# Hotel delivery robot

## Who needs it, and why
A rental firm places self-driving delivery robots in hotels. Reception loads one; it rides the lift and finds the room, and the guest opens its locked compartment with a code. Units get kicked, hit by luggage trolleys and moved between hotels.

## Carrying and driving
- Payload 10 kg; a box 240 mm wide, 200 deep and 200 high goes in without tilting.
- Load floor at least 500 mm up; robot at most 1,100 mm tall and 55 kg.
- Turns on the spot in a 600 mm gap.
- 0.8 m/s on the level; 10 degree ramps, 10 mm steps, 30 mm lift gaps.
- 8 hours on a charge at 60 W average; full again within 7 hours while switched on.

## Safety and hard use
- Stays locked without power, and under a 250 N lean on the closed compartment.
- At most 100 N on a hand trapped as it closes.
- A stop control cuts power to every drive motor without software.
- Stops before open stairs, forwards and backwards.
- A drink spilt on top or among the goods does not stop it.
- Survives 2 g jolts in a van.
- Battery or any outer cover changed on site in 20 minutes with hand tools.

## Must work with
- The firm's docks: 29.4 V, 6 A at most, two sprung pins of 10 N that meet the robot's front centreline 98 and 125 mm above the floor.
- Hotel Wi-Fi and 4G, for lifts and room phones.

## Business
- 2,000 a year; factory cost below €3,000.
- The maker assembles service machines, has its own machine shop and electronics line, and buys from forges, foundries, sheet-metal shops, moulders, extruders, spring makers and printing bureaus.

The designer's answer:

## What the corridor and the dock fix

With 50 mm to spare on each side, a 600 mm gap gives a round body of 500 mm. I plan for 47 kg empty, so 57 kg or 559 N loaded.

I size the drive for a 12 degree ramp, since service ramps are often badly laid. Slope takes 116 N, rolling about 11 N and 0.25 m/s² another 14 N. That is 141 N, or 5.8 N m at each of two 165 mm wheels.

Eight hours at 60 W is 480 Wh, or 18.5 Ah at 25.9 V. The dock gives 6 A and the robot uses 2.3 A of it, so seven hours refill at most 26 Ah. A bought 20.8 Ah pack (539 Wh) lies between.

## Layout: low weight, high goods

| Choice | Taken | Rejected, and why |
|---|---|---|
| Drive | two driven wheels on the centreline, four casters | Axle 100 mm further back: even a 400 mm body sweeps 600 mm. Four steered wheels: eight motors instead of two, against the cost aim |
| Wheel mounting | sprung | Rigid: at the foot of a 12 degree ramp the casters bridge 19 mm and the wheels hang |
| Door | drops 280 mm behind a fixed panel | Rising: stands between the guest and the touch screen that takes the code. Hinged: a leaf 290 mm wide swings out where trolleys pass |

Battery and drive sit below 206 mm. The goods stand at 552 mm, and the laser scanner looks out between them through a slot from 258 to 290 mm.

## Keeping both tyres on the floor

Each wheel is a hub motor rated 8 N m and 200 rpm; 0.9 m/s needs 104 rpm. With no gearbox, there is none to pay for or service.

Two die-cast arms are pinned to the 16 mm ends of one shaft and swing as a cradle. Its bearing blocks stand 244 mm apart, so the wheels cannot toe. The pivot is 120 mm ahead of the axle and only 44 mm up: a newton of drive changes tyre load by 44/120 = 0.37 N. Travel is 20 mm down and 12 mm up.

Each spring is squeezed 15.7 mm at 10.8 N/mm, giving 169 N. At the tyre that is 169 × 68/120 = 96 N, and 128 N with the wheel unit's own weight. Climbing 12 degrees forwards, the drive adds 0.37 × 141 = 52 N to the two tyres' 256 N, so it needs a grip of 141/308 = 0.46. Braking on the way down takes load off them, and needs (116 + 14 − 11)/(256 − 44) = 0.56. At the foot of the ramp only 60 N is left on each tyre; the grip needed there has to be worked out. Stiffer springs would grip better but unload the casters, which keep the robot upright.

A steel plate clamps each motor shaft on its flat with 12 kN. The seat opens at 12 kN × 4.66 mm = 56 N m, against a motor peak of 15.

## A door that a hand cannot push open

A worm gearmotor of 0.6 N m drives a belt pulley of 12.4 mm radius: 48 N for a 16 N door. A clutch slipping at 1.2 N m protects the worm, but 97 − 16 = 81 N on the roof would then push the door down. The brief asks for 250 N.

So a sprung solenoid bolt, rated 1,000 N, stands under the middle of the door carrier. It locks without power, and its own post leads the load into the deck. To open, the motor first lifts the door against its buffers, so that nothing rests on the bolt; then the coil draws it.

## Seeing people, floors and stairs

One laser scanner covers the front, and two depth cameras cover obstacles and floor. Front and rear cliff sensors lead the trailing casters by 50 mm. Backwards, and over unseen floor, the robot keeps to 0.2 m/s and on the level stops in 0.2 × 0.05 s + 0.2²/2 = 30 mm. Six switches behind a skirt on rubber mounts sense contact.

## Pieces and processes

At 2,000 a year, moulds pay for covers that carry their own bosses. Flat and bent steel needs no such tool.

| Pieces | Material | Process, and what it asks |
|---|---|---|
| Shells, skirts, lower panel, shoulder cover, bin and its wall | ABS | injection moulding; even walls, draft |
| Cap, face, door, side strips | PC-ABS | injection moulding; polished cavities for the first two |
| Contact block | PC-ABS V0 | injection moulding |
| Sensor window; light diffuser | PC; acrylic | injection moulding |
| Chassis plate, deck, clamp plates, risers, door carrier | S235, 3.04 to 9.53 mm | laser cut, some bent; zinc |
| Frame plates, battery tray and strap, brackets, drive plates | DC01, 1.9 or 2.28 mm | laser cut, most bent; inside radii 2 to 2.5 mm |
| Swing arms | A380 | die cast with pockets; seat and bore milled |
| Posts, lock post, door tracks | 6063-T6 | sawn profile, tapped core |
| Pivot blocks, spring seats | 6061-T6 | sawn bar, machined |
| Pivot shaft; standoffs | 303; 11SMnPb30 | turned |
| Springs; contacts; boards | spring steel; brass; FR4 | coiled; cut and bent; etched |
| Suspension stops; battery pads and scanner seal | NBR; foam | die cut |

Motors, casters, ball rails, lock, sensors, computers, battery and motor driver are bought.

## Power and leads

The stop button has two contacts. One drops the relays that feed the wheel driver's bridges and the door board; the other opens the driver's stop input. Computers stay on.

The main leads rise behind the closed back of the scanner slot, clear of its view. Those for the cap follow the front posts; those of the cameras and the stop button run up in front of the bin, the button's with slack to unplug it once the face is off. Motor leads have slack at the arms. The cap's leads unplug at couplers on the posts.

## Assembly and service

The cradle goes under the chassis plate, then springs and electronics go on top. The deck closes the base on six standoffs and loads the springs. The body frame, bin, door and cap follow, then the battery from below, skirts, face and shells.

Four screws release the battery tray, but its plug is reached with a skirt off. Tray and skirts unscrew from below, so the robot must first be laid on its side. The shells' screws lie under taped side strips. Four M4 screws hold the face from the front, with their heads in sight; its foot lies behind the front shell, which comes off first.

## Check against the brief

- **Payload and box:** met. The 98 N hangs on four M5 screws, about 40 N on each of the front two. The bin is 280 × 245 × 320 mm; the mouth is about 235 mm high at 240 mm width, so taller goods must be tilted in.
- **Load floor, height, mass:** met: 552 mm of at least 500, 970 mm of at most 1,100, 47 kg of 55 by estimate.
- **600 mm gap:** met, 500 mm across.
- **Speed:** met, 0.9 m/s against 0.8.
- **Ramps:** torque met, 5.8 of 8 N m; grip to be tested. Empty and at rest, the uphill casters lift at an estimated 13.5 degrees.
- **Steps, gaps:** to be tested. A 50 mm caster sinks 5 mm into a 30 mm gap. Fully loaded, it needs momentum for a 10 mm step.
- **8 hours:** met with a new pack: 539/60 = 9.0 h. Below 480/539 = 89% of its capacity it must be replaced.
- **Recharge:** to be tested; 20.8/3.7 = 5.6 h plus the final taper.
- **Locked without power:** met; a spring holds the bolt out.
- **250 N lean:** to be tested. The bolt holds; the free edge of the door's roof is weakest, at an estimated 280 to 380 N.
- **Trapped hand:** met; the motor pushes with 48 − 16 = 32 N, the clutch slips at 81 N, and a 10 N safety edge reverses the door.
- **Stop control:** met. The button sits on the face, 768 mm up, where a standing person reaches it; on the rear skirt, at 153 mm, it would take a stoop. A slap on it of over 205 × 167/(768 + 0.37 × 167) = 41 N lifts the front casters. Holding on a ramp is missed: a stopped robot creeps down at about 0.2 m/s. Both wheels need brakes that close by spring when power is cut and open by hand, at the cost of some of the 60 W. Room for 116/2 × 0.0825 = 4.8 N m at each hub motor, the power that keeps them open and the hand release have to be worked out.
- **Stairs:** missed for edges met aslant; to be tested for edges met square, above all just after reversing, before the casters have swung round. Until then their 14 mm trail points ahead and leaves 50 − 2 × 14 = 22 mm of the 30 needed, so the robot keeps to 0.1 m/s, which stops in 10 mm, for the first 100 mm after reversing, seven times the trail. The casters stand 42 mm off the middle, so an edge met 30 degrees aslant takes 42 × tan 30° = 24 mm more, and backwards, where the sensor stands 10 mm aside, 52 × tan 30° = 30 mm. That leaves 26 and 20 of the 30 mm, and nothing just after reversing: a cliff sensor must also stand outside each caster. The skirts' mounts and the power board's corners are in the way there, and their new layout has to be worked out.
- **Spills:** to be tested. A kerb and foam seal guard the scanner, membranes the speakers, and a 40 mm wall closes the bin. What runs down the face meets the stop button, which must be bought sealed. The lone 2 mm hole in the cap, behind the screen, still needs a membrane.
- **Kicks and trolleys:** not shown; what blow skirts and shells must take has to be worked out, then tested.
- **Van jolts:** to be tested strapped down: 2 × 461 = 922 N sideways topples a free robot, so it needs strap points.
- **20-minute service:** likely missed for the door, the shoulder cover round the scanner and the light ring's front half under it; to be tested for the rest. For the face, two side strips, four shell screws and four face screws come off and go back, at an estimated half a minute each way: 10 × 2 × 0.5 = 10 min. That leaves 10 for the stop button, window and antennas, which move to the new face. With screws from behind, cap, door and bin would have to come off first. The cap takes two strips, eight shell screws, four cap screws and three plugs, or 17 min, so its spare must come with screen and speakers fitted. The door's tracks end under the cap: with their four screws and the door's four, that makes 25 × 2 × 0.5 = 25 min. Their upper ends must come free with the cap on; how has to be worked out. The shoulder cover takes two strips and four screws each of shell, skirt, scanner bracket and cover, or 18 min, and then its spacers catch behind the light ring. It must come out under the frame; how is open too.
- **Dock:** heights met, 98 and 125 mm. To be tested: the two pins push the skirt with 20 N, and its switches trip at an estimated 15 to 50 N. If they trip there, its mounts must be stiffer.
- **Wi-Fi and 4G:** router fitted; to be tested.
- **Cost:** not costed. Two motors without gearboxes, passive casters and one scanner serve it. Parts, moulds and assembly must be priced against the €3,000.

The main weakness is tipping: a firm stand among guests and trolleys is missed. With the wheels held, the casters carry 461 − 256 = 205 N, so about 205 × 167/(900 + 0.37 × 167) = 36 N from the front at 0.9 m height lifts the front pair. That is the price of a 500 mm base with sprung drive wheels. A lock must hold the cradle while the robot stands, so that its whole weight resists: 461 × 167/900 = 86 N, or 461 × 142/900 = 73 N aslant, over a wheel and a caster. Its kind, place and strength have to be worked out. Casters further out, and the cliff sensors with them, under a skirt as wide as the gap allows, must add to that, driving too; how much has to be worked out, and costs clearance and droop: 10 mm further out, they bridge all 20 mm of it at the foot of a 12 degree ramp.

The model below has no wheel brakes, outer cliff sensors, cradle lock, casters further out, strap points, membrane on the cap's lone hole, or door tracks and shoulder cover that come free with cap and frame on yet. All of them hold up its release.

design.py (build123d, millimetres) builds the pieces and their assembly, and ends with product, the parts list, where each made piece names the folder of its shop programs. Its other words: bodies: what moves as one, the first standing still; joins: how the copies of a body hold; joints: a tree, each at 0 in the pose drawn; after: joints that move first; stops: copies that meet at the end of a range; couples: gears, screws, belts and cables; rolls: how it runs on the floor; springs: their two ends; cables: drawn only; order: each copy with the way it comes from, and how far; show: about six seconds of the product at work; along: threaded on before the wire is fixed; in_place: wound, tied or threaded where it sits; carries: the load of its use; yearly: how many are made in a year; spec: the ratings, loads, sizes and flows of such a product; drives: what moves each axis; tools: tool points with their payload. Part 1 of 4:

FILE: design.py
"""Hotel delivery robot: a sprung two-wheel base, and a body with a cargo bin behind a sliding door.

The face and the lidar look to -y, the door to +y. Angles run from the front toward +x.
Covers are built about the robot's axis with the floor at z = 0.
"""

import math
from functools import cache

from build123d import *


# ---------------------------------------------------------------- covers
WALL, SHELL_WALL = 3, 3.5
DRAFT = 1
SEAM = 0.2  # each half stands this far off the middle plane
BODY_R, FLARE_TOP = 425 / 2, 430
FOOT_R, FOOT_Z = 242, 231.5
SKIRT = [(233, 28), (241, 52), (247, 90), (250, 145), (248.5, 182), (245.5, 207)]  # radius, height
RING_R, RING_Z = (245, 242), (209, 231)
SLOT_Z, SLOT_END, SLOT_BACK, SLOT_BLEND = (258, 290), (230, -26), -110, 22
SLOT_ROUND, CEILING_ROUND = 5, 3
LIDAR_Y, LIDAR_W, LIDAR_CORNER, LIDAR_GAP, KERB = -194, 60, 5, 1.5, 2
SEAL_T, SEAL_W, SEAL_SQUEEZE = 8, 6, 1.5  # foam round the lidar

# Edges of the white shells: angle, height
FRONT_EDGE = [(0, 720), (10, 722), (20, 733), (28, 754), (34, 788), (40, 826), (46, 855), (54, 876), (63, 885), (75, 879), (90, 865), (96, 859)]
REAR_EDGE = [(180, 394), (171, 398), (162, 413), (151, 455), (142, 520), (137, 600), (135, 690), (134, 770), (132, 809), (127, 826), (118, 837), (105, 850), (90, 865), (84, 871)]
BEVEL = [  # the wide facet round the door: outer angle and height, inner angle and height
    (180, 336, 180, 394), (171, 341, 171, 398), (161, 359, 162, 413), (148, 422, 151, 455),
    (138.5, 508, 142, 520), (134.5, 597, 137, 600), (133, 690, 135, 690), (132.6, 770, 134, 770), (133, 850, 134, 850),
]
STRIP_W, STRIP_Z, STRIP_T = 38, (395, 755), 2
SHELL_SCREW_Y, SHELL_SCREW_Z, SHELL_PAD_X = 10, (470, 725), 208.1

# Door side
SILL_Z, SILL_SEAM, PANEL_FOOT, PANEL_HALF = 600, 1.2, 380, 163
PANEL_EAR_X, PANEL_EAR_Y, PANEL_EAR_Z = 171, 106, (480, 582)
SMILE_W, SMILE_Z, SMILE_DEPTH = 150, (400, 440), 1.5
DOOR_R, DOOR_TRAVEL, DOOR_GAP = 204.5, 280, 2
DOOR_SHOULDER, DOOR_ROOF, DOOR_ROUND = 858, (110, 896), 34
DOOR_FOOT = 494
DOOR_BOSS_X, DOOR_BOSS_Z, DOOR_BOSS_Y, DOOR_WELL_D = 88, (504, 528), 162, 9
DOOR_SIDE_X, DOOR_LIP_X, DOOR_LIP_Y, DOOR_LIP_TOP = 145.5, 153, 121, 822  # the return along each side, and its lip that runs in a track

# Top cap
RIM_R, RIM_Y, RIM_Z, RIM_SLOPE, RIM_ROUND = 202, 3, 914, 16, 4
BRIM_R, BRIM_Y, BRIM_Z = 207.5, -1, 847
DOME_R, DOME_Z = 1100, 932
PLATEAU_Z, PLATEAU_SLOPE, PLATEAU_HALF, PLATEAU_CORNER = 939, 9, 103, 14
PLATEAU_BLEND = [(-2, 0.6), (1, -0.4), (4, -2.6), (7.5, -6.5), (13, -11.5), (21, -17.5), (26, -25)]  # growth, height
SCOOP_R, SCOOP_Y, SCOOP_SWEEP = 28, -98, 42
RIDGE_R, RIDGE_Z, RIDGE_SLOPE = 520, 956, 18  # the dome that the ridge beside each scoop follows
SCREEN, SCREEN_Y = (166, 128), -87
TONGUE_Y, NOTCH, NOTCH_R, JAMB = 124, (86, 93), 20, (146, 142)
NOTCH_ROUND, JAMB_ROUND = 10, 6
LIP = [(85, 874), (147, 832)]  # lower edge of the lip round the door: x, z
SAFETY_EDGE, SAFETY_HALF = (4, 5), 138  # width and height of the strip under that lip
MIC_Y, MIC_R, MIC_D, LONE_HOLE = 72, 36, 2, (-100, 38)
GRILLE_D, GRILLE_PITCH, GRILLE_AT, GRILLE_SIZE, GRILLE_TURN = 2.6, 6, (145, -46), (22, 56), -10
CAP_POSTS = [(176, -72, 85), (176, 42, 50)]  # x, y, length of the spacer
SPEAKER_AT, SPEAKER_EARS, SPEAKER_Z = (146, -44), 29, 912
SCREEN_T, SCREEN_BOSS_X, SCREEN_BOSS_Y, SCREEN_BEND_Y = 14, 40, (-175, -3), (-162, -17)

# Face
FACE_R, FACE_FOOT, FACE_LEAN, FACE_LAP, FACE_END = 208, 680, 1, 20, -80
RECESS, RECESS_Z, RECESS_Y = (116, 30), 855, -190
LENS_X, LENS_Z, LENS_D = (-37.5, 12.5, 37.5), 850, 10
WINDOW, WINDOW_Z, WINDOW_FLANGE = (120, 28), 809, 2.5
FACE_BOSS_X, FACE_BOSS_Z, CAMERA_Y = 88, (848, 868), -165
STOP_AT, STOP_HOLE = (0, -205.3, 768), 16.2  # the stop button's seat, within a standing person's reach
ANTENNAS, ANTENNA = [(44, 875), (-44, 875), (0, 737)], (44, 13, 1.5)  # inside the face: angle, height

# Openings of the skirt: height, width, tallness
SONAR_OPENING, CONTACT_Z, CONTACT_OPENING = (147, 44, 13), (98, 125), (36, 9)
RANGER_OPENING, POWER_OPENING = (104, 32, 7), (84, 12.2, 12.2)
LABEL_Z, LABEL_X, LABEL_DEPTH = (178, 196), -243.5, 0.8  # recess for the rating label, on the right side
RANGER_DIP = 20  # the rear beam meets the floor 290 mm behind the skirt
LOW_MOUNT, HIGH_MOUNT, MOUNT_H = (106, 193), (178, 122), 15  # rubber mounts of each skirt half, under chassis plate and deck
FINGER_Z, FINGER, FINGER_PLAY = (48, 187), (8, 2, 10), 0.3  # fingers across the skirt's seams: width, thickness, reach

# ---------------------------------------------------------------- stock sheet, and the inside radius that its die gives
FOIL, THIN, SHEET, STOUT, HEAVY, THICK, SLAB, BAR = 1.21, 1.9, 2.28, 3.04, 3.42, 4.76, 6.35, 9.53
BEND_R = {FOIL: 1.3, THIN: 2, SHEET: 2.5, STOUT: 3.5, HEAVY: 4}
EDGE_BREAK = 0.5
CLEAR, CLINCH_HOLE = {3: 3.4, 4: 4.5, 5: 5.5, 6: 6.6}, {3: 4.2, 4: 5.4, 5: 6.4, 6: 8.7}

# ---------------------------------------------------------------- running gear
WHEEL_D, WHEEL_W, TRACK = 165, 48, 380
SHAFT_D, SHAFT_FLAT, SHAFT_LONG = 16, 6.5, 38
ARM_X, ARM_W, HUB_R = 146, 30, 14
PIVOT_Y, PIVOT_Z = -120, 44  # low, so that a newton of drive or braking changes a tyre's load by only 0.37 N
PIVOT_BAR, PIVOT_D, PIVOT_FIT, PIVOT_PLAY, CROSS_PIN = 19.05, 16, 0.03, 0.2, (6, 26)
SADDLE_HALF, SADDLE_TOP, CLAMP_HOLES = 20.5, 7, (8.5, 14)
BUSH_D, BUSH_L, BUSH_RIM, BUSH_FLANGE = 18, 12, 24, 1
BRACKET, BRACKET_PITCH = (15.875, 48, 38.1), 34
SPRING_Y, SPRING_Z, SEAT_DEPTH, SEAT_D = -52, 54, 1.5, 15.875
SPRING_D, SPRING_WIRE, SPRING_COILS, SPRING_FREE = 26, 3.8, 18, 163  # 10.8 N/mm: each tyre carries 128 N on a level floor, and 60 N at the foot of a ramp
TOE_REACH, STOP_D, STOP_T = 32, 15, 4
SWING = (-9.5, 6)  # degrees: 20 mm of droop, since the casters bridge 19 at the foot of a 12 degree ramp; 12 mm of bump
CASTER_AT, CASTER_D, CASTER_TRAIL, CASTER_HOLES, CASTER_PLATE = (42, 181), 50, 14, 40, 2.5  # as far out as they can swivel inside the skirt

# ---------------------------------------------------------------- base
PLATE_R, PLATE_Z, STANDOFF_D, STANDOFF_L, DECK_R = 229, 70, 12.7, 125, 233
PLATE_TOP = PLATE_Z + SLAB
DECK_Z = PLATE_TOP + STANDOFF_L
DECK_TOP = DECK_Z + THICK
STANDOFFS = [(118, -160), (112, -58), (150, 112)]
BATTERY, BATTERY_Y, TRAY_Z, TRAY_END, TRAY_SCREW_X, TRAY_SCREW_Y, STRAP_Y, PAD_T = (160, 204, 96), 4, 30, 36, 96, 82, 40, 7
PAD, PAD_CORNER = (140, 28, 10), 3  # foam, squeezed to PAD_T
DRIVER_Y, DRIVER_HOLES = 160, (142, 44)
POWER_BOARD, POWER_BOARD_AT, FUSE_AT = (190, 96), (0, -152), (-38, 27)
CONTROL_BOARD, CONTROL_BOARD_AT = (70, 110), (-122, 18)
DOOR_BOARD, DOOR_BOARD_AT = (70, 56), (70, 20)
BOARD_T, BOARD_CORNER, BOARD_INSET, BOARD_LIFT = 1.6, 3, 4.5, 8
BLOCK, BLOCK_Y, BLOCK_SCREW_X, CONTACT_SCREW_X, CONTACT_TIP = (104, 44, 8), -222, 44, 27, -247
CLIFFS, CLIFF_HOLES, CLIFF_SOCKET = {"front": (0, -217), "left": (186, -101), "right": (-186, -101), "rear": (-10, 217)}, 22, 11
BUMPER_ANGLES, BUMPER_GAP = (0, 45, -45, 135, -135, 180), 2  # the gap between lever and skirt at rest
BUMPER_BODY, BUMPER_OFFSET, BUMPER_HOLES = (29, 14, 7), (32, 25), 22  # the body's middle, from the lever's tip
LIDAR_Z, LIDAR_HOLES, LIDAR_FEET, LIDAR_HATCH = 221, 44, 49, (68, 74)
COMPUTER_Y, COMPUTER_HOLES = 15, (140, 80)
FAN_AT, FAN_HOLES = (120, 20), 50
RING_SCREWS, RING_SCREW_R, RING_WALL_R, RING_NOTCH = (-72, -24, 24, 72), 218, 226, (7, 13)
SHOULDER_POSTS, SHOULDER_SPACER = [(75, -165), (180, -100)], 38
HARNESS_Y, HARNESS_HOLE = -84, (110, 28)
SENSOR_SLOT, SENSOR_HOLE, SMALL_HOLE = (-100, -104), (56, 24), (42, 22)

# The base's leads run in clips, well inside springs and tyres. Places are the middles of the clips' loops.
CLIP_REACH, CLIP_RISE, CLIP_FOOT = 17, 6, 2  # of the loop's middle from the screw
TRUNK_X, TRUNK_Y = 70, (135, 45, -45)  # under the deck: sensor leads on the right, power leads on the left
CROSS_X, CROSS_Y = (30, -45), -132
FRONT_CLIP, REAR_CLIP, MOTOR_CLIP = (-96, -150), (0, 190), (100, 80)
CLIFF_CLIP = (142, -122)  # on the chassis plate

# Sockets of the boards and of the bought electronics, each from its own middle
POWER_SOCKETS = {
    "battery": (-62, 27), "wheels": (52, 31), "dock": (-41, 9), "switch": (-20, 7), "stop": (-7, 7),
    "door": (84, 30), "driver logic": (84, 18), "status": (81, 6), "battery CAN": (88, -1),
    "computer": (-48, -41), "lidar": (14, -42), "control": (26, -42), "router": (38, -42), "screen": (74, -42),
}
CONTROL_SOCKETS = {
    **{name: (-28, 10.5 * k - 40) for k, name in enumerate(("front bumper", "rear bumper", "right cliff", "left cliff", "front cliff", "rear cliff", "rear range"))},
    "front range": (-28, 34.5), "fan": (-12, 48),
    "supply": (28, -40), "status": (28, -25.5), "wheel CAN": (28, -12), "computer CAN": (28, -3), "door CAN": (28, 6), "front light": (28, 21), "rear light": (28, 37),
}
DOOR_SOCKETS = {"supply": (-16, -21), "CAN": (-28, -7), "motor": (11, -21), "shut": (-29, 7), "open": (-16, 22), "edge": (2, 22), "lock": (29.5, -1)}
BATTERY_GLAND, COMPUTER_PORTS = (-62, -86), (-50, -30, -10, 10, 30, 50)
DRIVER_PORTS, DRIVER_PORT_Y = ((50, 26), (22, 18), (0, 14), (-20, 14), (-50, 26)), -36  # x, width
ROUTER_PORTS = ((34, 15), (17, 15), (2, 9), (-12, 8), (-24, 8), (-36, 8))

# ---------------------------------------------------------------- body frame
POST_X, POST_Y, POST_W, POST_L = 161, (-44, 72), 20, 530
FRAME_Y = sum(POST_Y) / 2
RISER_TOP, RISER_WEB, RISER_HALF, RISER_SCREW_X, RISER_PITCH, RISER_DOWEL = 300, 174, 67, 190, 52, 26
POST_Z = RISER_TOP + SHEET
TOP_Z = POST_Z + POST_L + SHEET
FLOOR_Z, FLOOR_SCREW_Z = 549, 531
TAB_HALF = 18
RISE_AT = (176, 10)  # where the harness passes the top plate
BRIDGE_Z, BRIDGE_HALF, BRIDGE_Y, FACE_FLANGE_Z = 882, 149, (-84, -10), 840
CLIP_Z, FLOOR_CLIP = (440, 620), (-54, 534)  # cable clips on the front posts, and x, z of that on the middle plate
NETWORK_COUPLER, LEAD_COUPLER = ((16, 36, 18), 25, 760), ((9, 26, 10), 10, 715)  # where the cap unplugs: size, reach from the screw, height
ROUTER_AT, ROUTER_HOLES = (-65, 15), 104
BIN, BIN_DEPTH, BIN_BACK = (280, 320), 245, -152  # clear width, height and depth
BIN_LONG, BIN_DRAFT, BIN_R, BIN_BACK_R, BIN_ROOF_END, BIN_MOUTH_Y, BIN_MOUTH_Z = 365, 0.75, 22, 22, 86, 117, 828
BIN_WALL_H, BIN_WALL_T, BIN_WALL_RIM, BIN_WALL_FOOT = 40, 2.5, 6, 19
BIN_SCREWS, BIN_PEG, BIN_PEG_D, BIN_TAB_Y, FLOOR_Y = [(70, 108)], (100, 580), 8, -157, (-142, 150)
CAMERA, CAMERA_HOLES, CAMERA_TILT, CAMERA_KNEE = (90, 22, 22), 45, 25, (-173, 830)
SCREEN_COMPUTER_HOLES, SCREEN_COMPUTER_LIFT, JACK, JACK_AT = (84, 60), 5, (21, 16, 13.5), (36, 12)

# ---------------------------------------------------------------- door drive
RAIL_Z, RAIL_L, RAIL_PITCH, RAIL_SCREWS, CARRIAGE_Z, CARRIAGE_HOLES = 304.5, 435, 20, (0, 4, 8, 13, 17, 21), (612, 700), (15, 16)
RAIL_Y = POST_Y[1] + POST_W / 2
CARRIER_Y, CARRIER_LEG_X, CARRIER_ARM_Z, CARRIER_ARM_X = RAIL_Y + 10, 104, (647, 671), POST_X + 15
CARRIER_WING, CARRIER_FLAG = 12.7, 18  # half the width of a wing, and the inner face of the switches' flag, from the post's middle
DOOR_TRACK_AT, DOOR_TRACK_W, DOOR_TRACK_L, DOOR_TRACK_HOLE, DOOR_TRACK_WALL, DOOR_TRACK_PLAY = (152, 112), 8, 392, 105, 2, 0.5
BUFFER_X, BUFFER_H = 122, 6
CARRIER_Z = (DECK_TOP + BUFFER_H + DOOR_TRAVEL, FLOOR_Z - SHEET - BUFFER_H)
BELT_X, BELT_Y, BELT_W, BELT_T, MOTOR_Z, IDLER_Z = POST_X + 20, 38, 9, 2.4, 326, 698
PULLEY_TEETH, BELT_PITCH, PULLEY_ROOT = 26, 3, 10.9  # HTD 3M
MOTOR_HOLES, MOTOR_PLATE_SCREWS, IDLER_PLATE_SCREWS = [(-14, -14), (14, -14), (-14, 28), (14, 28)], (-8, 28), (-12, 12)
CLAMP_SCREW_Y, MOTOR_SHAFT_L = 5.5, 34

# ---------------------------------------------------------------- door lock
LOCK_W, LOCK_L, LOCK_HOLES, LOCK_EAR = 28, 54, 52, (3, 8)  # the case, and its ears' thickness and reach past the holes
BOLT_W, BOLT_STROKE, BOLT_GUIDE, BOLT_BEVEL, BOLT_TAIL, BOLT_PLAY = 10, 10, 26, 9, 4, 0.2
LOCK_Y, LOCK_GAP = 155, 2  # the case's face, and the room between the bolt and the shut door's carrier
LOCK_Z = CARRIER_Z[0] - LOCK_GAP - BOLT_W / 2
LOCK_SCREW_Z = (LOCK_Z - LOCK_HOLES / 2, LOCK_Z + LOCK_HOLES / 2)
LOCK_POST_X, LOCK_POST_Y, LOCK_POST_L, LOCK_DOWEL = (LOCK_W + POST_W) / 2, LOCK_Y - POST_W / 2, 330, 9  # the bolt lies in the middle of the door
LOCK_TAB_Y, LOCK_TAB_W, LOCK_TAB_Z, LOCK_TAB_ROOT, LOCK_TAB_RELIEF = LOCK_Y - POST_W, 18, 520, 8, 3


# ================================================================ shared shapes
def tan(angle):
    return math.tan(math.radians(angle))


def polar(r, angle, z=0):
    return Vector(r * math.sin(math.radians(angle)), -r * math.cos(math.radians(angle)), z)


def both(points):
    """The points, and their mirror images across x = 0."""
    return [(side * p[0], *p[1:]) for p in points for side in (1, -1)]


def across(y, way=1):
    """A sketch plane at y with z up, whose normal is +y (way 1) or -y (way -1)."""
    return Plane((0, y, 0), x_dir=(-way, 0, 0), z_dir=(0, way, 0))


def sloped(z, angle, y=0):
    """A plane through (0, y, z) that falls toward the door side."""
    return Plane((0, y, z), x_dir=(1, 0, 0), z_dir=(0, tan(angle), 1))


def zone(x=(-400, 400), y=(-400, 400), z=(-100, 1200)):
    return Solid.make_box(x[1] - x[0], y[1] - y[0], z[1] - z[0], Plane((x[0], y[0], z[0])))


def under(plane):
    return Solid.make_box(1200, 1200, 1200, plane.offset(-1200).shift_origin(plane.from_local_coords((-600, -600, -1200))))


def drum(r, z0=0, z1=1100):
    """An upright cylinder with its seam at the side."""
    return Solid.make_cylinder(r, z1 - z0, Plane.XY.offset(z0))


def boss(at, way, length, d=7.5):
    """A drafted boss that grows from its seat at `at` toward the wall."""
    return Solid.make_cone(d / 2, d / 2 + length * tan(0.6), length, Plane(at, z_dir=way))


def pilot(at, way, depth, d=2.8):
    """The cored hole of a boss, for a thread-forming screw."""
    return Solid.make_cone(d / 2, d / 2 - depth * tan(0.5), depth, Plane(at, z_dir=way))


def edge_sheet(table, drop=0, lean=0.35):
    """The ruled face that trims a cover along a table of angles and heights, mirrored about the first row; it leans, to bevel the edge."""
    rows = [(2 * table[0][0] - a, z) for a, z in table[:0:-1]] + table
    way = math.copysign(1, rows[-1][0] - rows[0][0])
    rails = {-14: [], 14: []}
    for k, (a, z) in enumerate(rows):
        (a0, z0), (a1, z1) = rows[max(k - 1, 0)], rows[min(k + 1, len(rows) - 1)]
        run = Vector(math.radians(a1 - a0) * BODY_R, z1 - z0).normalized() * way
        for out, rail in rails.items():
            rail.append(polar(BODY_R + out, a + math.degrees(out * lean * run.Y / BODY_R), z - drop - out * lean * run.X))
    steps = [0.0]
    for p, q in zip(rails[14], rails[14][1:]):
        steps.append(steps[-1] + (q - p).length)
    return Face.make_surface_from_curves(*(Edge.make_spline(rail, parameters=steps) for rail in rails.values()))


def lower_part(solid, sheet):
    return min(Compound(solid.split(sheet, keep=Keep.ALL)).solids(), key=lambda s: s.center().Z)


def upper_part(solid, sheet):
    return max(Compound(solid.split(sheet, keep=Keep.ALL)).solids(), key=lambda s: s.center().Z)


def on(at, way=(0, 0, 1)):
    """The place of a screw that bears at `at` and is driven from `way`."""
    return Location(Plane(at, z_dir=way))


def grid(size, about=(0, 0)):
    """The four corners of a hole pattern."""
    return [(about[0] + i * size[0] / 2, about[1] + k * size[1] / 2) for i in (1, -1) for k in (1, -1)]


def board_holes(size, about=(0, 0)):
    """One in each corner; a long board has two more in the middle."""
    corners = grid([s - 2 * BOARD_INSET for s in size], about)
    return corners + [(about[0], y) for _, y in corners[:2] if size[0] > 120]


def holes(points, d, plane=Plane.XY, reach=20):
    """Cutters for holes through the sheet that lies at `plane`."""
    return [Solid.make_cylinder(d / 2, 2 * reach, Plane(plane.from_local_coords((*p[:2], -reach)), z_dir=plane.z_dir)) for p in points]


def bent(points, t):
    """The section of a bent sheet: the points run along one face, and the metal lies to their left."""
    face = [Vector(p) for p in points]
    ways = [(b - a).normalized() for a, b in zip(face, face[1:])]
    lefts = [Vector(-w.Y, w.X) for w in (ways[0], *ways, ways[-1])]
    back = [p + (a + b) * (t / (1 + a.dot(b))) for p, a, b in zip(face, lefts, lefts[1:])]
    with BuildSketch() as section:
        Polygon(*(tuple(p)[:2] for p in face + back[::-1]), align=None)
        for k in range(1, len(face) - 1):
            outer, inner = (face[k], back[k]) if ways[k - 1].cross(ways[k]).Z > 0 else (back[k], face[k])
            fillet(vertices().sort_by_distance(outer)[0], BEND_R[t] + t)
            fillet(vertices().sort_by_distance(inner)[0], BEND_R[t])
    return section.sketch


def side_plane(x):
    """A sketch plane at x whose coordinates are y and z."""
    return Plane.YZ.offset(x)


def front_plane(y):
    """A sketch plane at y whose coordinates are x and z; it looks to -y."""
    return Plane.XZ.offset(-y)


# ================================================================ covers
FLARE_R = ((FLARE_TOP - FOOT_Z) ** 2 + (FOOT_R - BODY_R) ** 2) / (2 * (FOOT_R - BODY_R))
CEILING = sloped(SLOT_Z[1], DRAFT, -225)
BRIM = sloped(BRIM_Z, RIM_SLOPE)
PLATEAU = sloped(PLATEAU_Z, PLATEAU_SLOPE)
SCREEN_SEAT = PLATEAU.offset(-WALL).shift_origin(PLATEAU.from_local_coords((0, SCREEN_Y, -WALL)))
BACK_R = (SLOT_END[0] ** 2 + (SLOT_END[1] - SLOT_BACK) ** 2) / (2 * (SLOT_END[1] - SLOT_BACK))
BACK_Y, BLOCK_Z = SLOT_BACK + BACK_R, sum(CONTACT_Z) / 2
SCREEN_FEET_Z = [PLATEAU_Z - (WALL + SCREEN_T) / math.cos(math.radians(PLATEAU_SLOPE)) - y * tan(PLATEAU_SLOPE) for y in SCREEN_BEND_Y]
SCREEN_SEATS = both([(SCREEN_BOSS_X, y, z) for y, z in zip(SCREEN_BOSS_Y, SCREEN_FEET_Z)])
CAP_SEATS = both([(x, y, TOP_Z + spacer) for x, y, spacer in CAP_POSTS])
SPEAKER_SEATS = both([(SPEAKER_AT[0] + k * SPEAKER_EARS, SPEAKER_AT[1], SPEAKER_Z) for k in (1, -1)])
SHOULDER_SEATS = both([(x, y, DECK_TOP + SHOULDER_SPACER) for x, y in SHOULDER_POSTS])
UP, DOWN, FRONT, BACK, LEFT, RIGHT = (0, 0, 1), (0, 0, -1), (0, -1, 0), (0, 1, 0), (1, 0, 0), (-1, 0, 0)


def body_radius(z, inset=0):
    return BODY_R + FLARE_R - math.sqrt((FLARE_R + inset) ** 2 - max(FLARE_TOP - z, 0) ** 2)


@cache
def body_form(inset=0, foot=FOOT_Z):
    """The body: a cylinder that flares out to the light ring."""
    with BuildPart() as form:
        with BuildSketch(Plane.XZ):
            with BuildLine():
                middle = (foot + FLARE_TOP) / 2
                flare = ThreePointArc(*((body_radius(z, inset), z) for z in (foot, middle, FLARE_TOP)))
                Polyline(flare @ 1, (BODY_R - inset, 960), (0, 960), (0, foot), flare @ 0)
            make_face()
        revolve(axis=Axis.Z)
    return form.part


def shell_pads(way):
    """Flats inside a shell's seam, for the frame's tabs."""
    with BuildPart() as pads:
        with BuildSketch(across(way * SEAM, way)):
            with Locations(both([(SHELL_PAD_X + 2.16, z) for z in SHELL_SCREW_Z])):
                RectangleRounded(4, 22, 1)
        extrude(amount=42, taper=-0.5)
        add(body_form(1), mode=Mode.INTERSECT)
    return pads.part


def shell_screws(way):
    """Where a shell's countersunk screws bear, each with its axis pointing out."""
    return [Plane((x, way * SHELL_SCREW_Y, z), z_dir=(x, 0, 0)) for x, z in both([(BODY_R - 0.6, z) for z in SHELL_SCREW_Z])]


def countersinks(way):
    return [Solid.make_cone(2.25, 5.48, 3.23, seat.offset(-2.23)) + Solid.make_cylinder(2.25, 8, seat.offset(-8)) for seat in shell_screws(way)]


def ribs(form, places, r, heights, way):
    """Upright, drafted ribs inside a cover of that radius."""
    with BuildPart() as comb:
        for x in places:
            wall = math.sqrt(r * r - x * x)
            with BuildSketch(across(way * (wall + 10), -way)):
                with Locations((way * x, sum(heights) / 2)):
                    Rectangle(2.1, heights[1] - heights[0])
            extrude(amount=40, taper=0.6)
        add(form(1), mode=Mode.INTERSECT)
        add(form(WALL + 6), mode=Mode.SUBTRACT)
    return comb.part


@cache
def front_shell_moulding():
    with BuildPart() as shell:
        add(body_form() & zone(y=(-400, -SEAM)))
        split(bisect_by=CEILING)
        fillet(faces().sort_by(Axis.Z)[0].edges().sort_by(Axis.Y)[0], CEILING_ROUND)
        add(body_form(SHELL_WALL) - under(CEILING.offset(SHELL_WALL)), mode=Mode.SUBTRACT)
        # The ceiling of the lidar slot ends behind the slot's back wall.
        add(body_form(SHELL_WALL) & drum(BACK_R - 6).translate((0, BACK_Y, 0)), mode=Mode.SUBTRACT)
        add(shell_pads(-1))
        add(ribs(body_form, (-120, -45, 45, 120), BODY_R, (340, 680), -1))
        add(lower_part(shell.part, edge_sheet(FRONT_EDGE)), mode=Mode.REPLACE)
    return shell.part


def make_front_shell():
    with BuildPart() as shell:
        add(front_shell_moulding())
        add(countersinks(-1), mode=Mode.SUBTRACT)
    return shell.part


def bevel_cutter(inset=0):
    """All that lies outside the facet round the door and the lower panel."""
    rows = [(360 - a, z, 360 - b, w) for a, z, b, w in BEVEL[:0:-1]] + BEVEL
    outer = [polar(body_radius(z) - inset, a, z) for a, z, _, _ in rows]
    inner = [polar(BODY_R - SHELL_WALL + 1.2 - inset, b, w) for _, _, b, w in rows]
    steps = [0.0]
    for p, q in zip(inner, inner[1:]):
        steps.append(steps[-1] + (q - p).length)
    rails = [Edge.make_spline([p + (q - p) * share for p, q in zip(outer, inner)], parameters=steps) for share in (-0.7, 1.5)]
    return Solid.extrude(Face.make_surface_from_curves(*rails), (0, 40, 0))


def sill_seams():
    """The sill's line runs on across the facet, as a groove."""
    a, z, b, w = min(BEVEL, key=lambda row: abs(row[3] - SILL_Z))
    outer, inner = polar(BODY_R, a, SILL_Z), polar(BODY_R - SHELL_WALL + 1.2, b, SILL_Z)
    with BuildPart() as grooves:
        with BuildSketch(Plane((outer + inner) / 2, x_dir=UP, z_dir=inner - outer)):
            RegularPolygon(SILL_SEAM / 2, 4)
        extrude(amount=(inner - outer).length, both=True)
        mirror(about=Plane.YZ)
    return grooves.part


@cache
def rear_room():
    """The inside of the rear shell; the wall follows the facet down to the lower panel."""
    behind = bevel_cutter(SHELL_WALL) & zone(z=(0, FLARE_TOP + 20))
    return body_form(SHELL_WALL, FOOT_Z - 5) - (behind - drum(BODY_R - SHELL_WALL - 0.01))


@cache
def rear_shell_moulding():
    with BuildPart() as shell:
        add(body_form() & zone(y=(SEAM, 400)))
        add(rear_room(), mode=Mode.SUBTRACT)
        add(shell_pads(1))
        for x, z in both([(PANEL_EAR_X, z) for z in PANEL_EAR_Z]):  # bosses for the lower panel
            add(boss((x, PANEL_EAR_Y, z), (0, 1, 0), 24, 6) & body_form(1))
            add(pilot((x, PANEL_EAR_Y, z), (0, 1, 0), 12, 2.4), mode=Mode.SUBTRACT)
        add(lower_part(shell.part, edge_sheet(REAR_EDGE)), mode=Mode.REPLACE)
        add([bevel_cutter(), sill_seams()], mode=Mode.SUBTRACT)
    return shell.part


def make_rear_shell():
    with BuildPart() as shell:
        add(rear_shell_moulding())
        add(countersinks(1), mode=Mode.SUBTRACT)
    return shell.part


def make_side_strip():
    with BuildPart() as strip:
        with BuildSketch(Plane.YZ.offset(BODY_R - 6)):
            with Locations((0, sum(STRIP_Z) / 2)):
                SlotOverall(STRIP_Z[1] - STRIP_Z[0], STRIP_W, rotation=90)
        extrude(amount=12, taper=4)
        add(body_form(-STRIP_T).rotate(Axis.Z, 180), mode=Mode.INTERSECT)
        add(body_form(-0.03).rotate(Axis.Z, 180), mode=Mode.SUBTRACT)
    return strip.part


def smile(depth, grow=0):
    """The shallow recess of the lower panel."""
    with BuildPart() as recess:
        with BuildSketch(across(170)):
            with BuildLine():
                half, (low, high) = SMILE_W / 2 + 2 * grow, SMILE_Z
                ThreePointArc((-half, high + grow), (0, low - grow), (half, high + grow))
                ThreePointArc((half, high + grow), (0, high + 8 + grow), (-half, high + grow))
            make_face()
            fillet(vertices(), 4 + grow)
        extrude(amount=45, taper=-DRAFT)
        add(drum(BODY_R - SHELL_WALL - depth), mode=Mode.SUBTRACT)
    return recess.part


@cache
def panel_form(inset=0):
    """The lower panel with the two webs that carry its ears."""
    with BuildPart() as form:
        with BuildSketch(across(PANEL_EAR_Y - WALL)):
            Polygon((-PANEL_HALF + inset, 300), (PANEL_HALF - inset, 300), (PANEL_HALF - inset, 700), (-PANEL_HALF + inset, 700), align=None)
        extrude(amount=120, taper=DRAFT)
        add(drum(BODY_R - SHELL_WALL - 0.05 - inset), mode=Mode.INTERSECT)
    return form.part


def make_lower_panel():
    with BuildPart() as panel:
        add(panel_form() - panel_form(2.6))
        split(bisect_by=sloped(SILL_Z, 0.6, BODY_R), keep=Keep.BOTTOM)
        split(bisect_by=sloped(PANEL_FOOT, -0.6, BODY_R))
        add(smile(SMILE_DEPTH), mode=Mode.SUBTRACT)
        with BuildSketch(across(PANEL_EAR_Y - WALL)):  # ears
            with Locations(both([(PANEL_EAR_X - 1, z) for z in PANEL_EAR_Z])):
                RectangleRounded(18, 18, 1)
            with Locations(both([(PANEL_EAR_X, z) for z in PANEL_EAR_Z])):
                Circle(CLEAR[3] / 2, mode=Mode.SUBTRACT)
        extrude(amount=WALL)
    return panel.part


def notch_outline(grow=0):
    """The door's room in the cap, from above: a tongue in the middle, and a jamb to each side."""
    with BuildSketch() as outline:
        with BuildLine():
            far = Vector(NOTCH) + (Vector(JAMB) - Vector(NOTCH)) * 2
            ThreePointArc((-NOTCH[0], NOTCH[1]), (0, TONGUE_Y), NOTCH)
            Polyline(NOTCH, far, (far.X, 260), (-far.X, 260), (-far.X, far.Y), (-NOTCH[0], NOTCH[1]))
        make_face()
        fillet(vertices().group_by(Axis.Y)[0], NOTCH_R)
        if grow:
            offset(amount=grow, kind=Kind.INTERSECTION)
    return outline.sketch


@cache
def door_form(inset=0):
    with BuildPart() as form:
        with BuildSketch(Plane.XZ):
            drop = inset * 1.08
            Polygon((0, DOOR_FOOT), (DOOR_R - inset, DOOR_FOOT), (DOOR_R - inset, DOOR_SHOULDER + inset * 0.4 - drop), (DOOR_ROOF[0], DOOR_ROOF[1] - drop), (0, DOOR_ROOF[1] - drop), align=None)
            fillet(vertices().group_by(Axis.X)[-1].sort_by(Axis.Y)[-1], DOOR_ROUND - inset)
        revolve(axis=Axis.Z)
    return form.part


def between_returns(inset=0):
    """The room between the outer faces of the door's two returns."""
    with BuildPart() as room:
        with BuildSketch(across(DOOR_LIP_Y)):
            with Locations((0, DOOR_LIP_TOP)):
                Rectangle(2 * (DOOR_SIDE_X - inset), 1000)
        extrude(amount=150, taper=DRAFT)
    return room.part


DOOR_SEATS = both([(DOOR_BOSS_X, DOOR_BOSS_Y, z) for z in DOOR_BOSS_Z])


def door_wells():
    """The lower panel hides them"""
    return [boss((x, y + WALL, z), (0, 1, 0), 80, DOOR_WELL_D) for x, y, z in DOOR_SEATS]


def make_cargo_door():
    with BuildPart() as door:
        extrude(notch_outline(-DOOR_GAP), amount=1000)
        add(door_form(), mode=Mode.INTERSECT)
        add(door_form(WALL), mode=Mode.SUBTRACT)
        # Returns and lips
        add((between_returns() - between_returns(WALL)) & door_form() & under(sloped(DOOR_LIP_TOP, -0.6, DOOR_LIP_Y)))
        with BuildSketch(across(DOOR_LIP_Y)):
            with Locations(both([((DOOR_LIP_X + DOOR_SIDE_X - 2) / 2, DOOR_FOOT)])):
                RectangleRounded(DOOR_LIP_X - DOOR_SIDE_X + 2, DOOR_LIP_TOP - DOOR_FOOT - 1, 1.5, align=(Align.CENTER, Align.MIN))
        extrude(amount=WALL)
        split(bisect_by=sloped(DOOR_FOOT + 0.5, 0.6, DOOR_R))
        # Hollow bosses for the carrier's screws
        add(Compound([boss(at, (0, 1, 0), 34, DOOR_WELL_D + 4.5) for at in DOOR_SEATS]) & door_form(1))
        add(door_wells(), mode=Mode.SUBTRACT)
        add(holes([(x, z) for x, _, z in DOOR_SEATS], CLEAR[4], front_plane(DOOR_BOSS_Y), 5), mode=Mode.SUBTRACT)
    return door.part


def plateau_outline(grow):
    """The screen's plateau, with a scoop to each side for the speakers."""
    half, sweep = PLATEAU_HALF + grow, math.radians(SCOOP_SWEEP)
    corner, scoop = PLATEAU_CORNER + grow, SCOOP_R - grow
    end = Vector(half + scoop * (1 + math.sin(sweep)), SCOOP_Y - scoop * math.cos(sweep))
    far = end + Vector(math.cos(sweep), math.sin(sweep)) * 90
    with BuildLine() as outline:
        Line((-half + corner, grow), (half - corner, grow))
        RadiusArc((half - corner, grow), (half, grow - corner), corner)
        Line((half, grow - corner), (half, SCOOP_Y))
        RadiusArc((half, SCOOP_Y), end, -scoop)
        Polyline(end, far, (far.X, -240))
        mirror(edges().filter_by(lambda e: e.center().X > 1), about=Plane.YZ)
        Line((far.X, -240), (-far.X, -240))
    return outline.wire()


def rim_section(r, y, z):
    """A circle from above, in a plane that slopes as the rim does."""
    return Wire(Edge.make_ellipse(r / math.cos(math.radians(RIM_SLOPE)), r, Plane((0, y, z - y * tan(RIM_SLOPE)), x_dir=(0, 1, -tan(RIM_SLOPE)), z_dir=(0, tan(RIM_SLOPE), 1))))


def cap_band(inset):
    rows = [rim_section(BRIM_R + (RIM_R - BRIM_R) * k - inset, BRIM_Y + (RIM_Y - BRIM_Y) * k, BRIM_Z + (RIM_Z - BRIM_Z) * k) for k in (-0.2, 1.8)]
    return Solid.make_loft(rows, ruled=True)


def ball(r, top, slope, inset):
    """A sphere whose crown lies at the height `top` on the axis, and leans toward the door."""
    centre = Vector(0, 0, top) - sloped(0, slope).z_dir * r
    return Solid.make_sphere(r - inset, Plane(centre, x_dir=(0, 0, -1), z_dir=(1, 0, 0)))


def crown(top, inset, run_out):
    """All under one of the cap's top surfaces; outside, its rim is rounded, and runs out just beyond the band."""
    solid = (cap_band(-run_out) & top).solid()
    return solid if inset else solid.fillet(RIM_ROUND, solid.faces().sort_by(Axis.Z)[-1].edges())


def notch_room(inset):
    return extrude(Pos(0, 0, 780) * notch_outline(inset - 1.6), amount=140, taper=-DRAFT, mode=Mode.PRIVATE)


def notch_cutters(inset):
    """The door's room in the cap, rounded into the dome, and down each jamb into the band; the rounds run out just beyond those faces."""
    corner, run_out = zone((-170, 170), (60, 220), (785, 1000)), 0.1
    dome = ((ball(DOME_R, DOME_Z, RIM_SLOPE, inset - run_out) & corner) - notch_room(inset)).solid()
    rim = dome.faces().filter_by(GeomType.SPHERE)[0].edges().filter_by(lambda e: e.center().Y > NOTCH[1] and abs(e.center().X) < JAMB[0])
    band = ((cap_band(inset - run_out) & corner) - notch_room(inset - run_out)).solid()
    jambs = band.edges().filter_by(lambda e: math.dist((abs(e.center().X), e.center().Y), JAMB) < 8)
    return [corner - dome.fillet(NOTCH_ROUND - inset, rim), corner - band.fillet(JAMB_ROUND - inset, jambs)]


@cache
def cap_form(inset=0):
    """The cap as a solid: a tapering band, a dome, and the plateau blended into it."""
    with BuildPart() as form:
        add(Solid.make_loft([PLATEAU.offset(height - inset * 0.8) * plateau_outline(grow - inset * 0.6) for grow, height in PLATEAU_BLEND]))
        add(crown(ball(RIDGE_R, RIDGE_Z, RIDGE_SLOPE, inset), inset, 0.4), mode=Mode.INTERSECT)
        add(crown(under(PLATEAU.offset(-inset)), inset, 0.3), mode=Mode.INTERSECT)
        add(crown(ball(DOME_R, DOME_Z, RIM_SLOPE, inset), inset, 0.2))
        add(cap_band(inset), mode=Mode.INTERSECT)
        for cutter in notch_cutters(inset):
            add(cutter, mode=Mode.SUBTRACT)
    return form.part


def lip_cutter():
    """The room under the lip, for the bin and its mouth."""
    with BuildPart() as room:
        with BuildSketch(across(86)):
            Polygon(*LIP[::-1], *((-x, z) for x, z in LIP), (-LIP[1][0] - 3, 700), (LIP[1][0] + 3, 700), align=None)
        extrude(amount=200)
    return room.part


def grille_holes():
    """A leaf-shaped field of holes that thins out toward the door."""
    spots = []
    for row in range(-12, 13):
        for column in range(-5, 6):
            u, v = (column + row % 2 / 2) * GRILLE_PITCH, row * GRILLE_PITCH * math.sqrt(3) / 2
            width = GRILLE_SIZE[0] * (1 + 0.3 * v / GRILLE_SIZE[1])
            if (u / width) ** 2 + (v / GRILLE_SIZE[1]) ** 2 < 1 and (row < 4 or (column + 2 * row) % 3):
                spots.append(tuple(Vector(GRILLE_AT) + Vector(u, v).rotate(Axis.Z, GRILLE_TURN))[:2])
    return [p for p in both(spots) if all(math.dist(p, q[:2]) > 7 for q in CAP_SEATS + SPEAKER_SEATS)]


def cap_room(at):
    """How far the cap's inside lies above a point."""
    return max(p.Z for p, _ in cap_form(WALL).find_intersection_points(Axis(at, UP))) - at[2]


def insert_hole(at, depth):
    """For an M4 heat-set insert."""
    return Solid.make_cylinder(2.5, depth, Plane(at))


def make_top_cap():
    with BuildPart() as cap:
        add(cap_form())
        add(cap_form(WALL), mode=Mode.SUBTRACT)
        split(bisect_by=BRIM)
        add(lip_cutter(), mode=Mode.SUBTRACT)
        # Bosses for spacers, screen bracket and speakers
        add(Compound([boss(at, UP, 30, 9.5) for at in CAP_SEATS] + [boss(at, UP, 40, 7) for at in SCREEN_SEATS + SPEAKER_SEATS]) & cap_form(1.5))
        add([insert_hole(at, 13) for at in CAP_SEATS], mode=Mode.SUBTRACT)
        add([pilot(at, UP, cap_room(at) - 0.5, 2.4) for at in SCREEN_SEATS + SPEAKER_SEATS], mode=Mode.SUBTRACT)
        # Screen opening, with its bevel
        with BuildSketch(Plane.XY.offset(900)):
            with Locations((0, SCREEN_SEAT.origin.Y)):
                RectangleRounded(SCREEN[0] - 3, SCREEN[1] - 4, 1.5)
        extrude(amount=80, mode=Mode.SUBTRACT)
        with BuildSketch(SCREEN_SEAT.offset(WALL - 1.3)):
            RectangleRounded(SCREEN[0] - 2, SCREEN[1] - 1, 2)
        extrude(amount=3, taper=-45, mode=Mode.SUBTRACT)
        # Speaker and microphone holes
        with BuildSketch(Plane.XY.offset(885)):
            with Locations(grille_holes()):
                Circle(GRILLE_D / 2)
            with Locations((0, MIC_Y), LONE_HOLE, *(Vector(0, MIC_Y) + polar(MIC_R, 60 * k) for k in range(6))):
                Circle(MIC_D / 2)
        extrude(amount=90, mode=Mode.SUBTRACT)
    return cap.part


FACE_AXIS = Plane((0, 0, FACE_FOOT), x_dir=(1, 0, 0), z_dir=(0, tan(FACE_LEAN), 1))


@cache
def face_form(inset=0):
    """A cylinder that leans back under the brim, less the cameras' recess."""
    with BuildPart() as form:
        add(Solid.make_cylinder(FACE_R - inset, 260, FACE_AXIS))
        with BuildSketch(across(RECESS_Y + inset, -1)):
            with Locations((0, RECESS_Z)):
                RectangleRounded(RECESS[0] + inset, RECESS[1] + inset, 8 + inset / 2)
        extrude(amount=25, taper=-35, mode=Mode.SUBTRACT)
    return form.part


def window_prism(grow=0):
    with BuildPart() as prism:
        with BuildSketch(across(-170, -1)):
            with Locations((0, WINDOW_Z)):
                SlotOverall(WINDOW[0] + 2 * grow, WINDOW[1] + 2 * grow)
        extrude(amount=50)
    return prism.part


def make_face_panel():
    with BuildPart() as face:
        add((face_form() - face_form(WALL)) & zone(y=(-400, FACE_END)))
        split(bisect_by=BRIM.offset(-0.5), keep=Keep.BOTTOM)
        add(upper_part(face.part, edge_sheet(FRONT_EDGE, FACE_LAP, 0)), mode=Mode.REPLACE)
        add(window_prism(), mode=Mode.SUBTRACT)
        with BuildSketch(across(RECESS_Y + 5, -1)):
            with Locations([(x, LENS_Z) for x in LENS_X]):
                Circle(LENS_D / 2)
        extrude(amount=10, mode=Mode.SUBTRACT)
        for x, z in both([(FACE_BOSS_X, z) for z in FACE_BOSS_Z]):  # hollow bosses, for screws driven from the front into the top plate
            add(boss((x, CAMERA_Y, z), FRONT, 28, DOOR_WELL_D + 4.5) & face_form(1))
            add(boss((x, CAMERA_Y - WALL, z), FRONT, 40, DOOR_WELL_D), mode=Mode.SUBTRACT)
            add(holes([(x, z)], CLEAR[4], front_plane(CAMERA_Y), 5), mode=Mode.SUBTRACT)
        # Flat seat for the stop button's bezel and nut
        add(boss((STOP_AT[0], STOP_AT[1] + WALL + 0.5, STOP_AT[2]), FRONT, 3, STOP_HOLE + 8))
        add(Solid.make_cone(STOP_HOLE / 2 + 1.3, STOP_HOLE / 2 + 2.3, 4, Plane(STOP_AT, z_dir=FRONT)), mode=Mode.SUBTRACT)
        add(holes([(STOP_AT[0], STOP_AT[2])], STOP_HOLE, front_plane(STOP_AT[1])), mode=Mode.SUBTRACT)
    return face.part


def make_sensor_window():
    with BuildPart() as pane:
        add(window_prism(-0.2) & face_form() - face_form(WALL + 0.02))
        add(window_prism(WINDOW_FLANGE) & face_form(WALL + 0.02) - face_form(WALL + 1.4))  # flange
    return pane.part


def back_wall_form(offset_by=0):
    """All behind the slot's back wall, and under its floor."""
    with BuildPart() as form:
        with BuildSketch(Plane.YZ):
            foot, floor = SLOT_BACK + offset_by, SLOT_Z[0] - offset_by
            Polygon((BACK_Y, 150), (BACK_Y, 320), (foot + (320 - floor) * tan(2), 320), (foot, floor), (-420, floor), (-420, 150), align=None)
            fillet(vertices().sort_by_distance((foot, floor))[0], SLOT_BLEND + offset_by)
        revolve(axis=Axis((0, BACK_Y, 0), UP))
    return form.part.rotate(Axis((0, BACK_Y, 0), UP), 180)


@cache
def shoulder_form(inset=0):
    with BuildPart() as form:
        add(body_form(inset, FOOT_Z - inset) & back_wall_form(inset))
        fillet(edges().sort_by(Axis.Y)[0], SLOT_ROUND - inset)
    return form.part


def lidar_outline(grow=0):
    with BuildSketch() as outline:
        RectangleRounded(LIDAR_W + 2 * grow, LIDAR_W + 2 * grow, LIDAR_CORNER + grow)
    return outline.sketch

def make_shoulder_cover():
    with BuildPart() as cover:
        add(shoulder_form() - shoulder_form(WALL))
        split(bisect_by=across(-SEAM, -1))
        split(bisect_by=CEILING.offset(-0.5), keep=Keep.BOTTOM)
        # A kerb round the lidar turns a spill out over the rim
        extrude(Pos(0, LIDAR_Y, SLOT_Z[0]) * lidar_outline(LIDAR_GAP + KERB), amount=KERB, taper=10)
        extrude(Pos(0, LIDAR_Y, SLOT_Z[0] - WALL) * lidar_outline(LIDAR_GAP), amount=WALL + KERB, taper=-DRAFT, mode=Mode.SUBTRACT)
        add([boss(at, UP, SLOT_Z[0] - at[2] - 1, 9.5) for at in SHOULDER_SEATS])
        add([insert_hole(at, 10.5) for at in SHOULDER_SEATS], mode=Mode.SUBTRACT)
    return cover.part


def make_lidar_seal():
    """Closed-cell foam, stuck under the slot's floor and squeezed round the lidar"""
    with BuildPart() as seal:
        with BuildSketch():
            add(lidar_outline(SEAL_W - SEAL_SQUEEZE))
            add(lidar_outline(-SEAL_SQUEEZE), mode=Mode.SUBTRACT)
        extrude(amount=SEAL_T)
    return seal.part


@cache
def skirt_form(inset=0):
    with BuildPart() as form:
        with BuildSketch(Plane.XZ):
            with BuildLine():
                belly = Spline(*((r - inset, z) for r, z in SKIRT))
                Polyline(belly @ 1, (0, SKIRT[-1][1]), (0, SKIRT[0][1]), belly @ 0)
            make_face()
        revolve(axis=Axis.Z)
    return form.part


def skirt_radius(z):
    return max(p.Y for p, _ in skirt_form().find_intersection_points(Axis((0, 0, z), (0, 1, 0))))


def button_seat(z):
    """The y of the flat that a button's bezel lies on."""
    return round(skirt_radius(z) - 1.2, 1)


def opening(z, wide, tall, way, grow=0):
    """A prism through one of the skirt's openings."""
    with BuildPart() as prism:
        with BuildSketch(across(way * 230, way)):
            with Locations((0, z)):
                if wide == tall:
                    Circle(wide / 2 + grow)
                elif (wide, tall) == CONTACT_OPENING:
                    RectangleRounded(wide, tall, 2)
                else:
                    SlotOverall(wide + 2 * grow, tall + 2 * grow)
        extrude(amount=30)
    return prism.part


def mount_feet(way):
    """The lower ends of a skirt half's rubber mounts. One pair is low and one high, so that a push moves the skirt in and doesn't rock it."""
    return both([(x, way * y, z - MOUNT_H) for (x, y), z in ((LOW_MOUNT, PLATE_Z), (HIGH_MOUNT, DECK_Z))])


def mount_lugs(way):
    """Channels inside a skirt half that hang on its rubber mounts."""
    with BuildPart() as lugs:
        for x, y, z in mount_feet(way):
            with BuildSketch(across(y - way * 11, way)):
                with Locations((x, z - 0.15)):
                    Rectangle(22, 10, align=(Align.CENTER, Align.MAX))
                with Locations((x, z - 2.7)):
                    Rectangle(18.4, 10, align=(Align.CENTER, Align.MAX), mode=Mode.SUBTRACT)
            extrude(amount=76, taper=-0.55)
        add(skirt_form(1.5), mode=Mode.INTERSECT)
    return lugs.part


def seam_fingers(way):
    """Ribs that reach across the seam, inside the other half and beside its ribs: the halves stay in line, yet each can give."""
    wide, thick, reach = FINGER
    with BuildPart() as fingers:
        for z, outward in zip(FINGER_Z, (-1, 1)):
            with BuildSketch(across(-way * reach, way)):
                with Locations(both([(skirt_radius(z) - WALL, z + way * outward * (thick + FINGER_PLAY) / 2)])):
                    Rectangle(2 * wide, thick - 2 * reach * tan(0.55))
            extrude(amount=80, taper=-0.55)
        add(skirt_form(WALL + FINGER_PLAY) + (skirt_form(1.5) & zone(y=sorted((way * SEAM, way * 400)))), mode=Mode.INTERSECT)
    return fingers.part


@cache
def skirt_moulding(way):
    with BuildPart() as skirt:
        add(skirt_form() - skirt_form(WALL))
        split(bisect_by=across(way * SEAM, way))
        add([mount_lugs(way), seam_fingers(way)])
        add(ribs(skirt_form, (-125, -65, 65, 125), 248, (85, 185), way))
        if way < 0:
            add([opening(*SONAR_OPENING, way), *(opening(z, *CONTACT_OPENING, way) for z in CONTACT_Z)], mode=Mode.SUBTRACT)
            add(Rot(0, 0, DRAFT) * zone((-300, LABEL_X), (-100, 10), LABEL_Z) - skirt_form(LABEL_DEPTH), mode=Mode.SUBTRACT)
            for x in (BLOCK_SCREW_X, -BLOCK_SCREW_X):  # bosses for the contact block
                add(boss((x, BLOCK_Y, BLOCK_Z), (0, -1, 0), 26, 7) & skirt_form(1.5))
                add(pilot((x, BLOCK_Y, BLOCK_Z), (0, -1, 0), 19), mode=Mode.SUBTRACT)
        else:
            for z, d, _ in (POWER_OPENING,):  # flat seat for bezel and nut
                add(boss((0, button_seat(z) - WALL - 0.5, z), (0, 1, 0), 3, d + 8))
                add(Solid.make_cone(d / 2 + 1.3, d / 2 + 2.3, 4, Plane((0, button_seat(z), z), z_dir=(0, 1, 0))), mode=Mode.SUBTRACT)
            add([opening(*size, way) for size in (RANGER_OPENING, POWER_OPENING)], mode=Mode.SUBTRACT)
    return skirt.part


def mount_holes(way):
    return [holes([at], CLEAR[4], Plane.XY.offset(at[2]), 5)[0] for at in mount_feet(way)]


def make_front_skirt():
    with BuildPart() as skirt:
        add(skirt_moulding(-1))
        add(mount_holes(-1), mode=Mode.SUBTRACT)
    return skirt.part


def make_rear_skirt():
    with BuildPart() as skirt:
        add(skirt_moulding(1))
        add(mount_holes(1), mode=Mode.SUBTRACT)
    return skirt.part


def channel_wall(z):
    """Radius of the diffuser's wall that carries the light strip."""
    return RING_WALL_R + WALL + (z - DECK_TOP) * tan(2)


def ring_notches():
    """The light strips' leads pass the diffuser's inner wall at its ends"""
    with BuildPart() as notches:
        with BuildSketch(side_plane(RING_WALL_R - 2)):
            with Locations((0, DECK_TOP)):
                Trapezoid(2 * RING_NOTCH[0], RING_NOTCH[1], 85, align=(Align.CENTER, Align.MIN))
        extrude(amount=WALL + 4)
        mirror(about=Plane.YZ)
    return notches.part


def make_light_diffuser():
    """Half of the light ring: a channel that opens downward, with a rib that centres the shells."""
    (r0, r1), (z0, z1) = RING_R, RING_Z
    with BuildPart() as ring:
        with BuildSketch(Plane.XZ):
            Polygon(
                (r0, z0), (r1, z1), (237.5, z1), (237.3, z1 + 3.5), (235.7, z1 + 3.5), (235.5, z1),
                (channel_wall(z1) - WALL, z1), (RING_WALL_R, DECK_TOP), (channel_wall(DECK_TOP), DECK_TOP),
                (channel_wall(z1 - WALL), z1 - WALL), (r1 - 2.8, z1 - WALL), (r0 - 3.2, z0), align=None,
            )
        revolve(axis=Axis.Z)
        split(bisect_by=across(-SEAM, -1))
        add(ring_notches(), mode=Mode.SUBTRACT)
        for angle in RING_SCREWS:  # lugs
            with BuildSketch(Plane.XY.offset(DECK_TOP)):
                with Locations(Pos(*tuple(polar(RING_SCREW_R + 1.5, angle))[:2]) * Rot(0, 0, angle)):
                    RectangleRounded(14, 16, 2)
            extrude(amount=WALL, taper=2)
        add(holes([tuple(polar(RING_SCREW_R, a)) for a in RING_SCREWS], CLEAR[4], Plane.XY.offset(DECK_TOP), 4), mode=Mode.SUBTRACT)
    return ring.part


BIN_PLACE = Location((0, BIN_BACK, FLOOR_Z), (BIN_DRAFT, 0, 0))  # tipped by its draft, so that the floor lies level


@cache
def bin_form(inset=0):
    """The bin about the middle of its back's lower edge; it opens toward +y"""
    with BuildPart() as form:
        with BuildSketch(across(inset)):
            with Locations((0, BIN[1] / 2 + WALL)):
                RectangleRounded(BIN[0] + 2 * (WALL - inset), BIN[1] + 2 * (WALL - inset), BIN_R + WALL - inset)
        extrude(amount=BIN_LONG, taper=-BIN_DRAFT)
        fillet(faces().sort_by(Axis.Y)[0].edges(), BIN_BACK_R - inset)
    return form.part


def bin_roof_cutter():
    """The bin's roof ends where the cap's lip comes down."""
    with BuildPart() as room:
        with BuildSketch(side_plane(-200)):
            Polygon((BIN_ROOF_END, 920), (BIN_ROOF_END, 862), (112, BIN_MOUTH_Z - 1), (220, BIN_MOUTH_Z - 6), (220, 920), align=None)
        extrude(amount=400)
    return room.part


def bin_mouth_cutter():
    """The bin's walls end ahead of the door's returns; its floor runs on to the door."""
    return zone(y=(BIN_MOUTH_Y, 400), z=(FLOOR_Z + WALL + 0.5, 1000))


@cache
def bin_moulding():
    local = BIN_PLACE.inverse()
    with BuildPart() as tub:
        add(bin_form() - bin_form(WALL))
        for x, z in both([BIN_PEG]):  # hollow pegs, which enter the middle plate's tabs
            add(boss((x, -9, z - FLOOR_Z), (0, 1, 0), 10, BIN_PEG_D))
            add(pilot((x, -9, z - FLOOR_Z), (0, 1, 0), 9, BIN_PEG_D - 3.6), mode=Mode.SUBTRACT)
        add(local * bin_mouth_cutter(), mode=Mode.SUBTRACT)
        add(local * bin_roof_cutter(), mode=Mode.SUBTRACT)
        add(local * (zone(y=(0, 400)) - drum(DOOR_R - WALL - 2.5)), mode=Mode.SUBTRACT)
    return tub.part


def bin_screws():
    return [BIN_PLACE.inverse() * Pos(x, y, FLOOR_Z + WALL) for x, y in both(BIN_SCREWS)]


def make_bin():
    with BuildPart() as tub:
        add(bin_moulding())
        add([holes([(0, 0)], CLEAR[4], Plane(at), 6)[0] for at in bin_screws()], mode=Mode.SUBTRACT)
    return tub.part


BIN_WALL_Y = WALL + BIN_DEPTH


def bin_wall_form(inset=0):
    return bin_form(WALL + 0.02 + inset) & zone(y=(BIN_WALL_Y + inset, 500)) & under(sloped(BIN_WALL_H - inset, -DRAFT, BIN_WALL_Y))


def bin_wall_cutter():
    """The rim is short at the top, so that a driver reaches the screws in the foot."""
    with BuildPart() as room:
        with BuildSketch(side_plane(-200)):
            rim, foot = BIN_WALL_Y + BIN_WALL_RIM, BIN_WALL_Y + BIN_WALL_FOOT
            Polygon((rim, 90), (rim, BIN_WALL_H - 5), (foot, 8), (foot, -60), (500, -60), (500, 90), align=None)
        extrude(amount=400)
    return room.part


@cache
def bin_wall_moulding():
    """Bonded across the bin: it keeps the goods from under the door's roof, and a spill in the bin"""
    with BuildPart() as wall:
        add(bin_wall_form() - bin_wall_form(BIN_WALL_T))
        add(bin_wall_cutter(), mode=Mode.SUBTRACT)
    return wall.part


def make_bin_wall():
    with BuildPart() as wall:
        add(bin_wall_moulding())
        add([holes([(0, 0)], CLEAR[4], Plane(at), 6)[0] for at in bin_screws()], mode=Mode.SUBTRACT)
    return wall.part


def make_contact_block():
    """Carries the two charge contacts on the front skirt, so that they give with it; about the middle of its front"""
    wide, tall, deep = BLOCK
    with BuildPart() as block:
        with BuildSketch(across(0)):
            RectangleRounded(wide, tall, 4)
        extrude(amount=deep, taper=DRAFT)
        with BuildSketch(across(WALL)):
            RectangleRounded(wide - 4.6, tall - 4.6, 1.7)
        extrude(amount=deep, taper=-DRAFT, mode=Mode.SUBTRACT)
        for x, z in both([(CONTACT_SCREW_X, z - BLOCK_Z) for z in CONTACT_Z]):
            add(boss((x, 11, z), (0, -1, 0), 9, 6))
            add(pilot((x, 11, z), (0, -1, 0), 12, 2.4), mode=Mode.SUBTRACT)
        add(holes(both([(BLOCK_SCREW_X, 0)]), 4.1, Plane.XZ), mode=Mode.SUBTRACT)
    return block.part
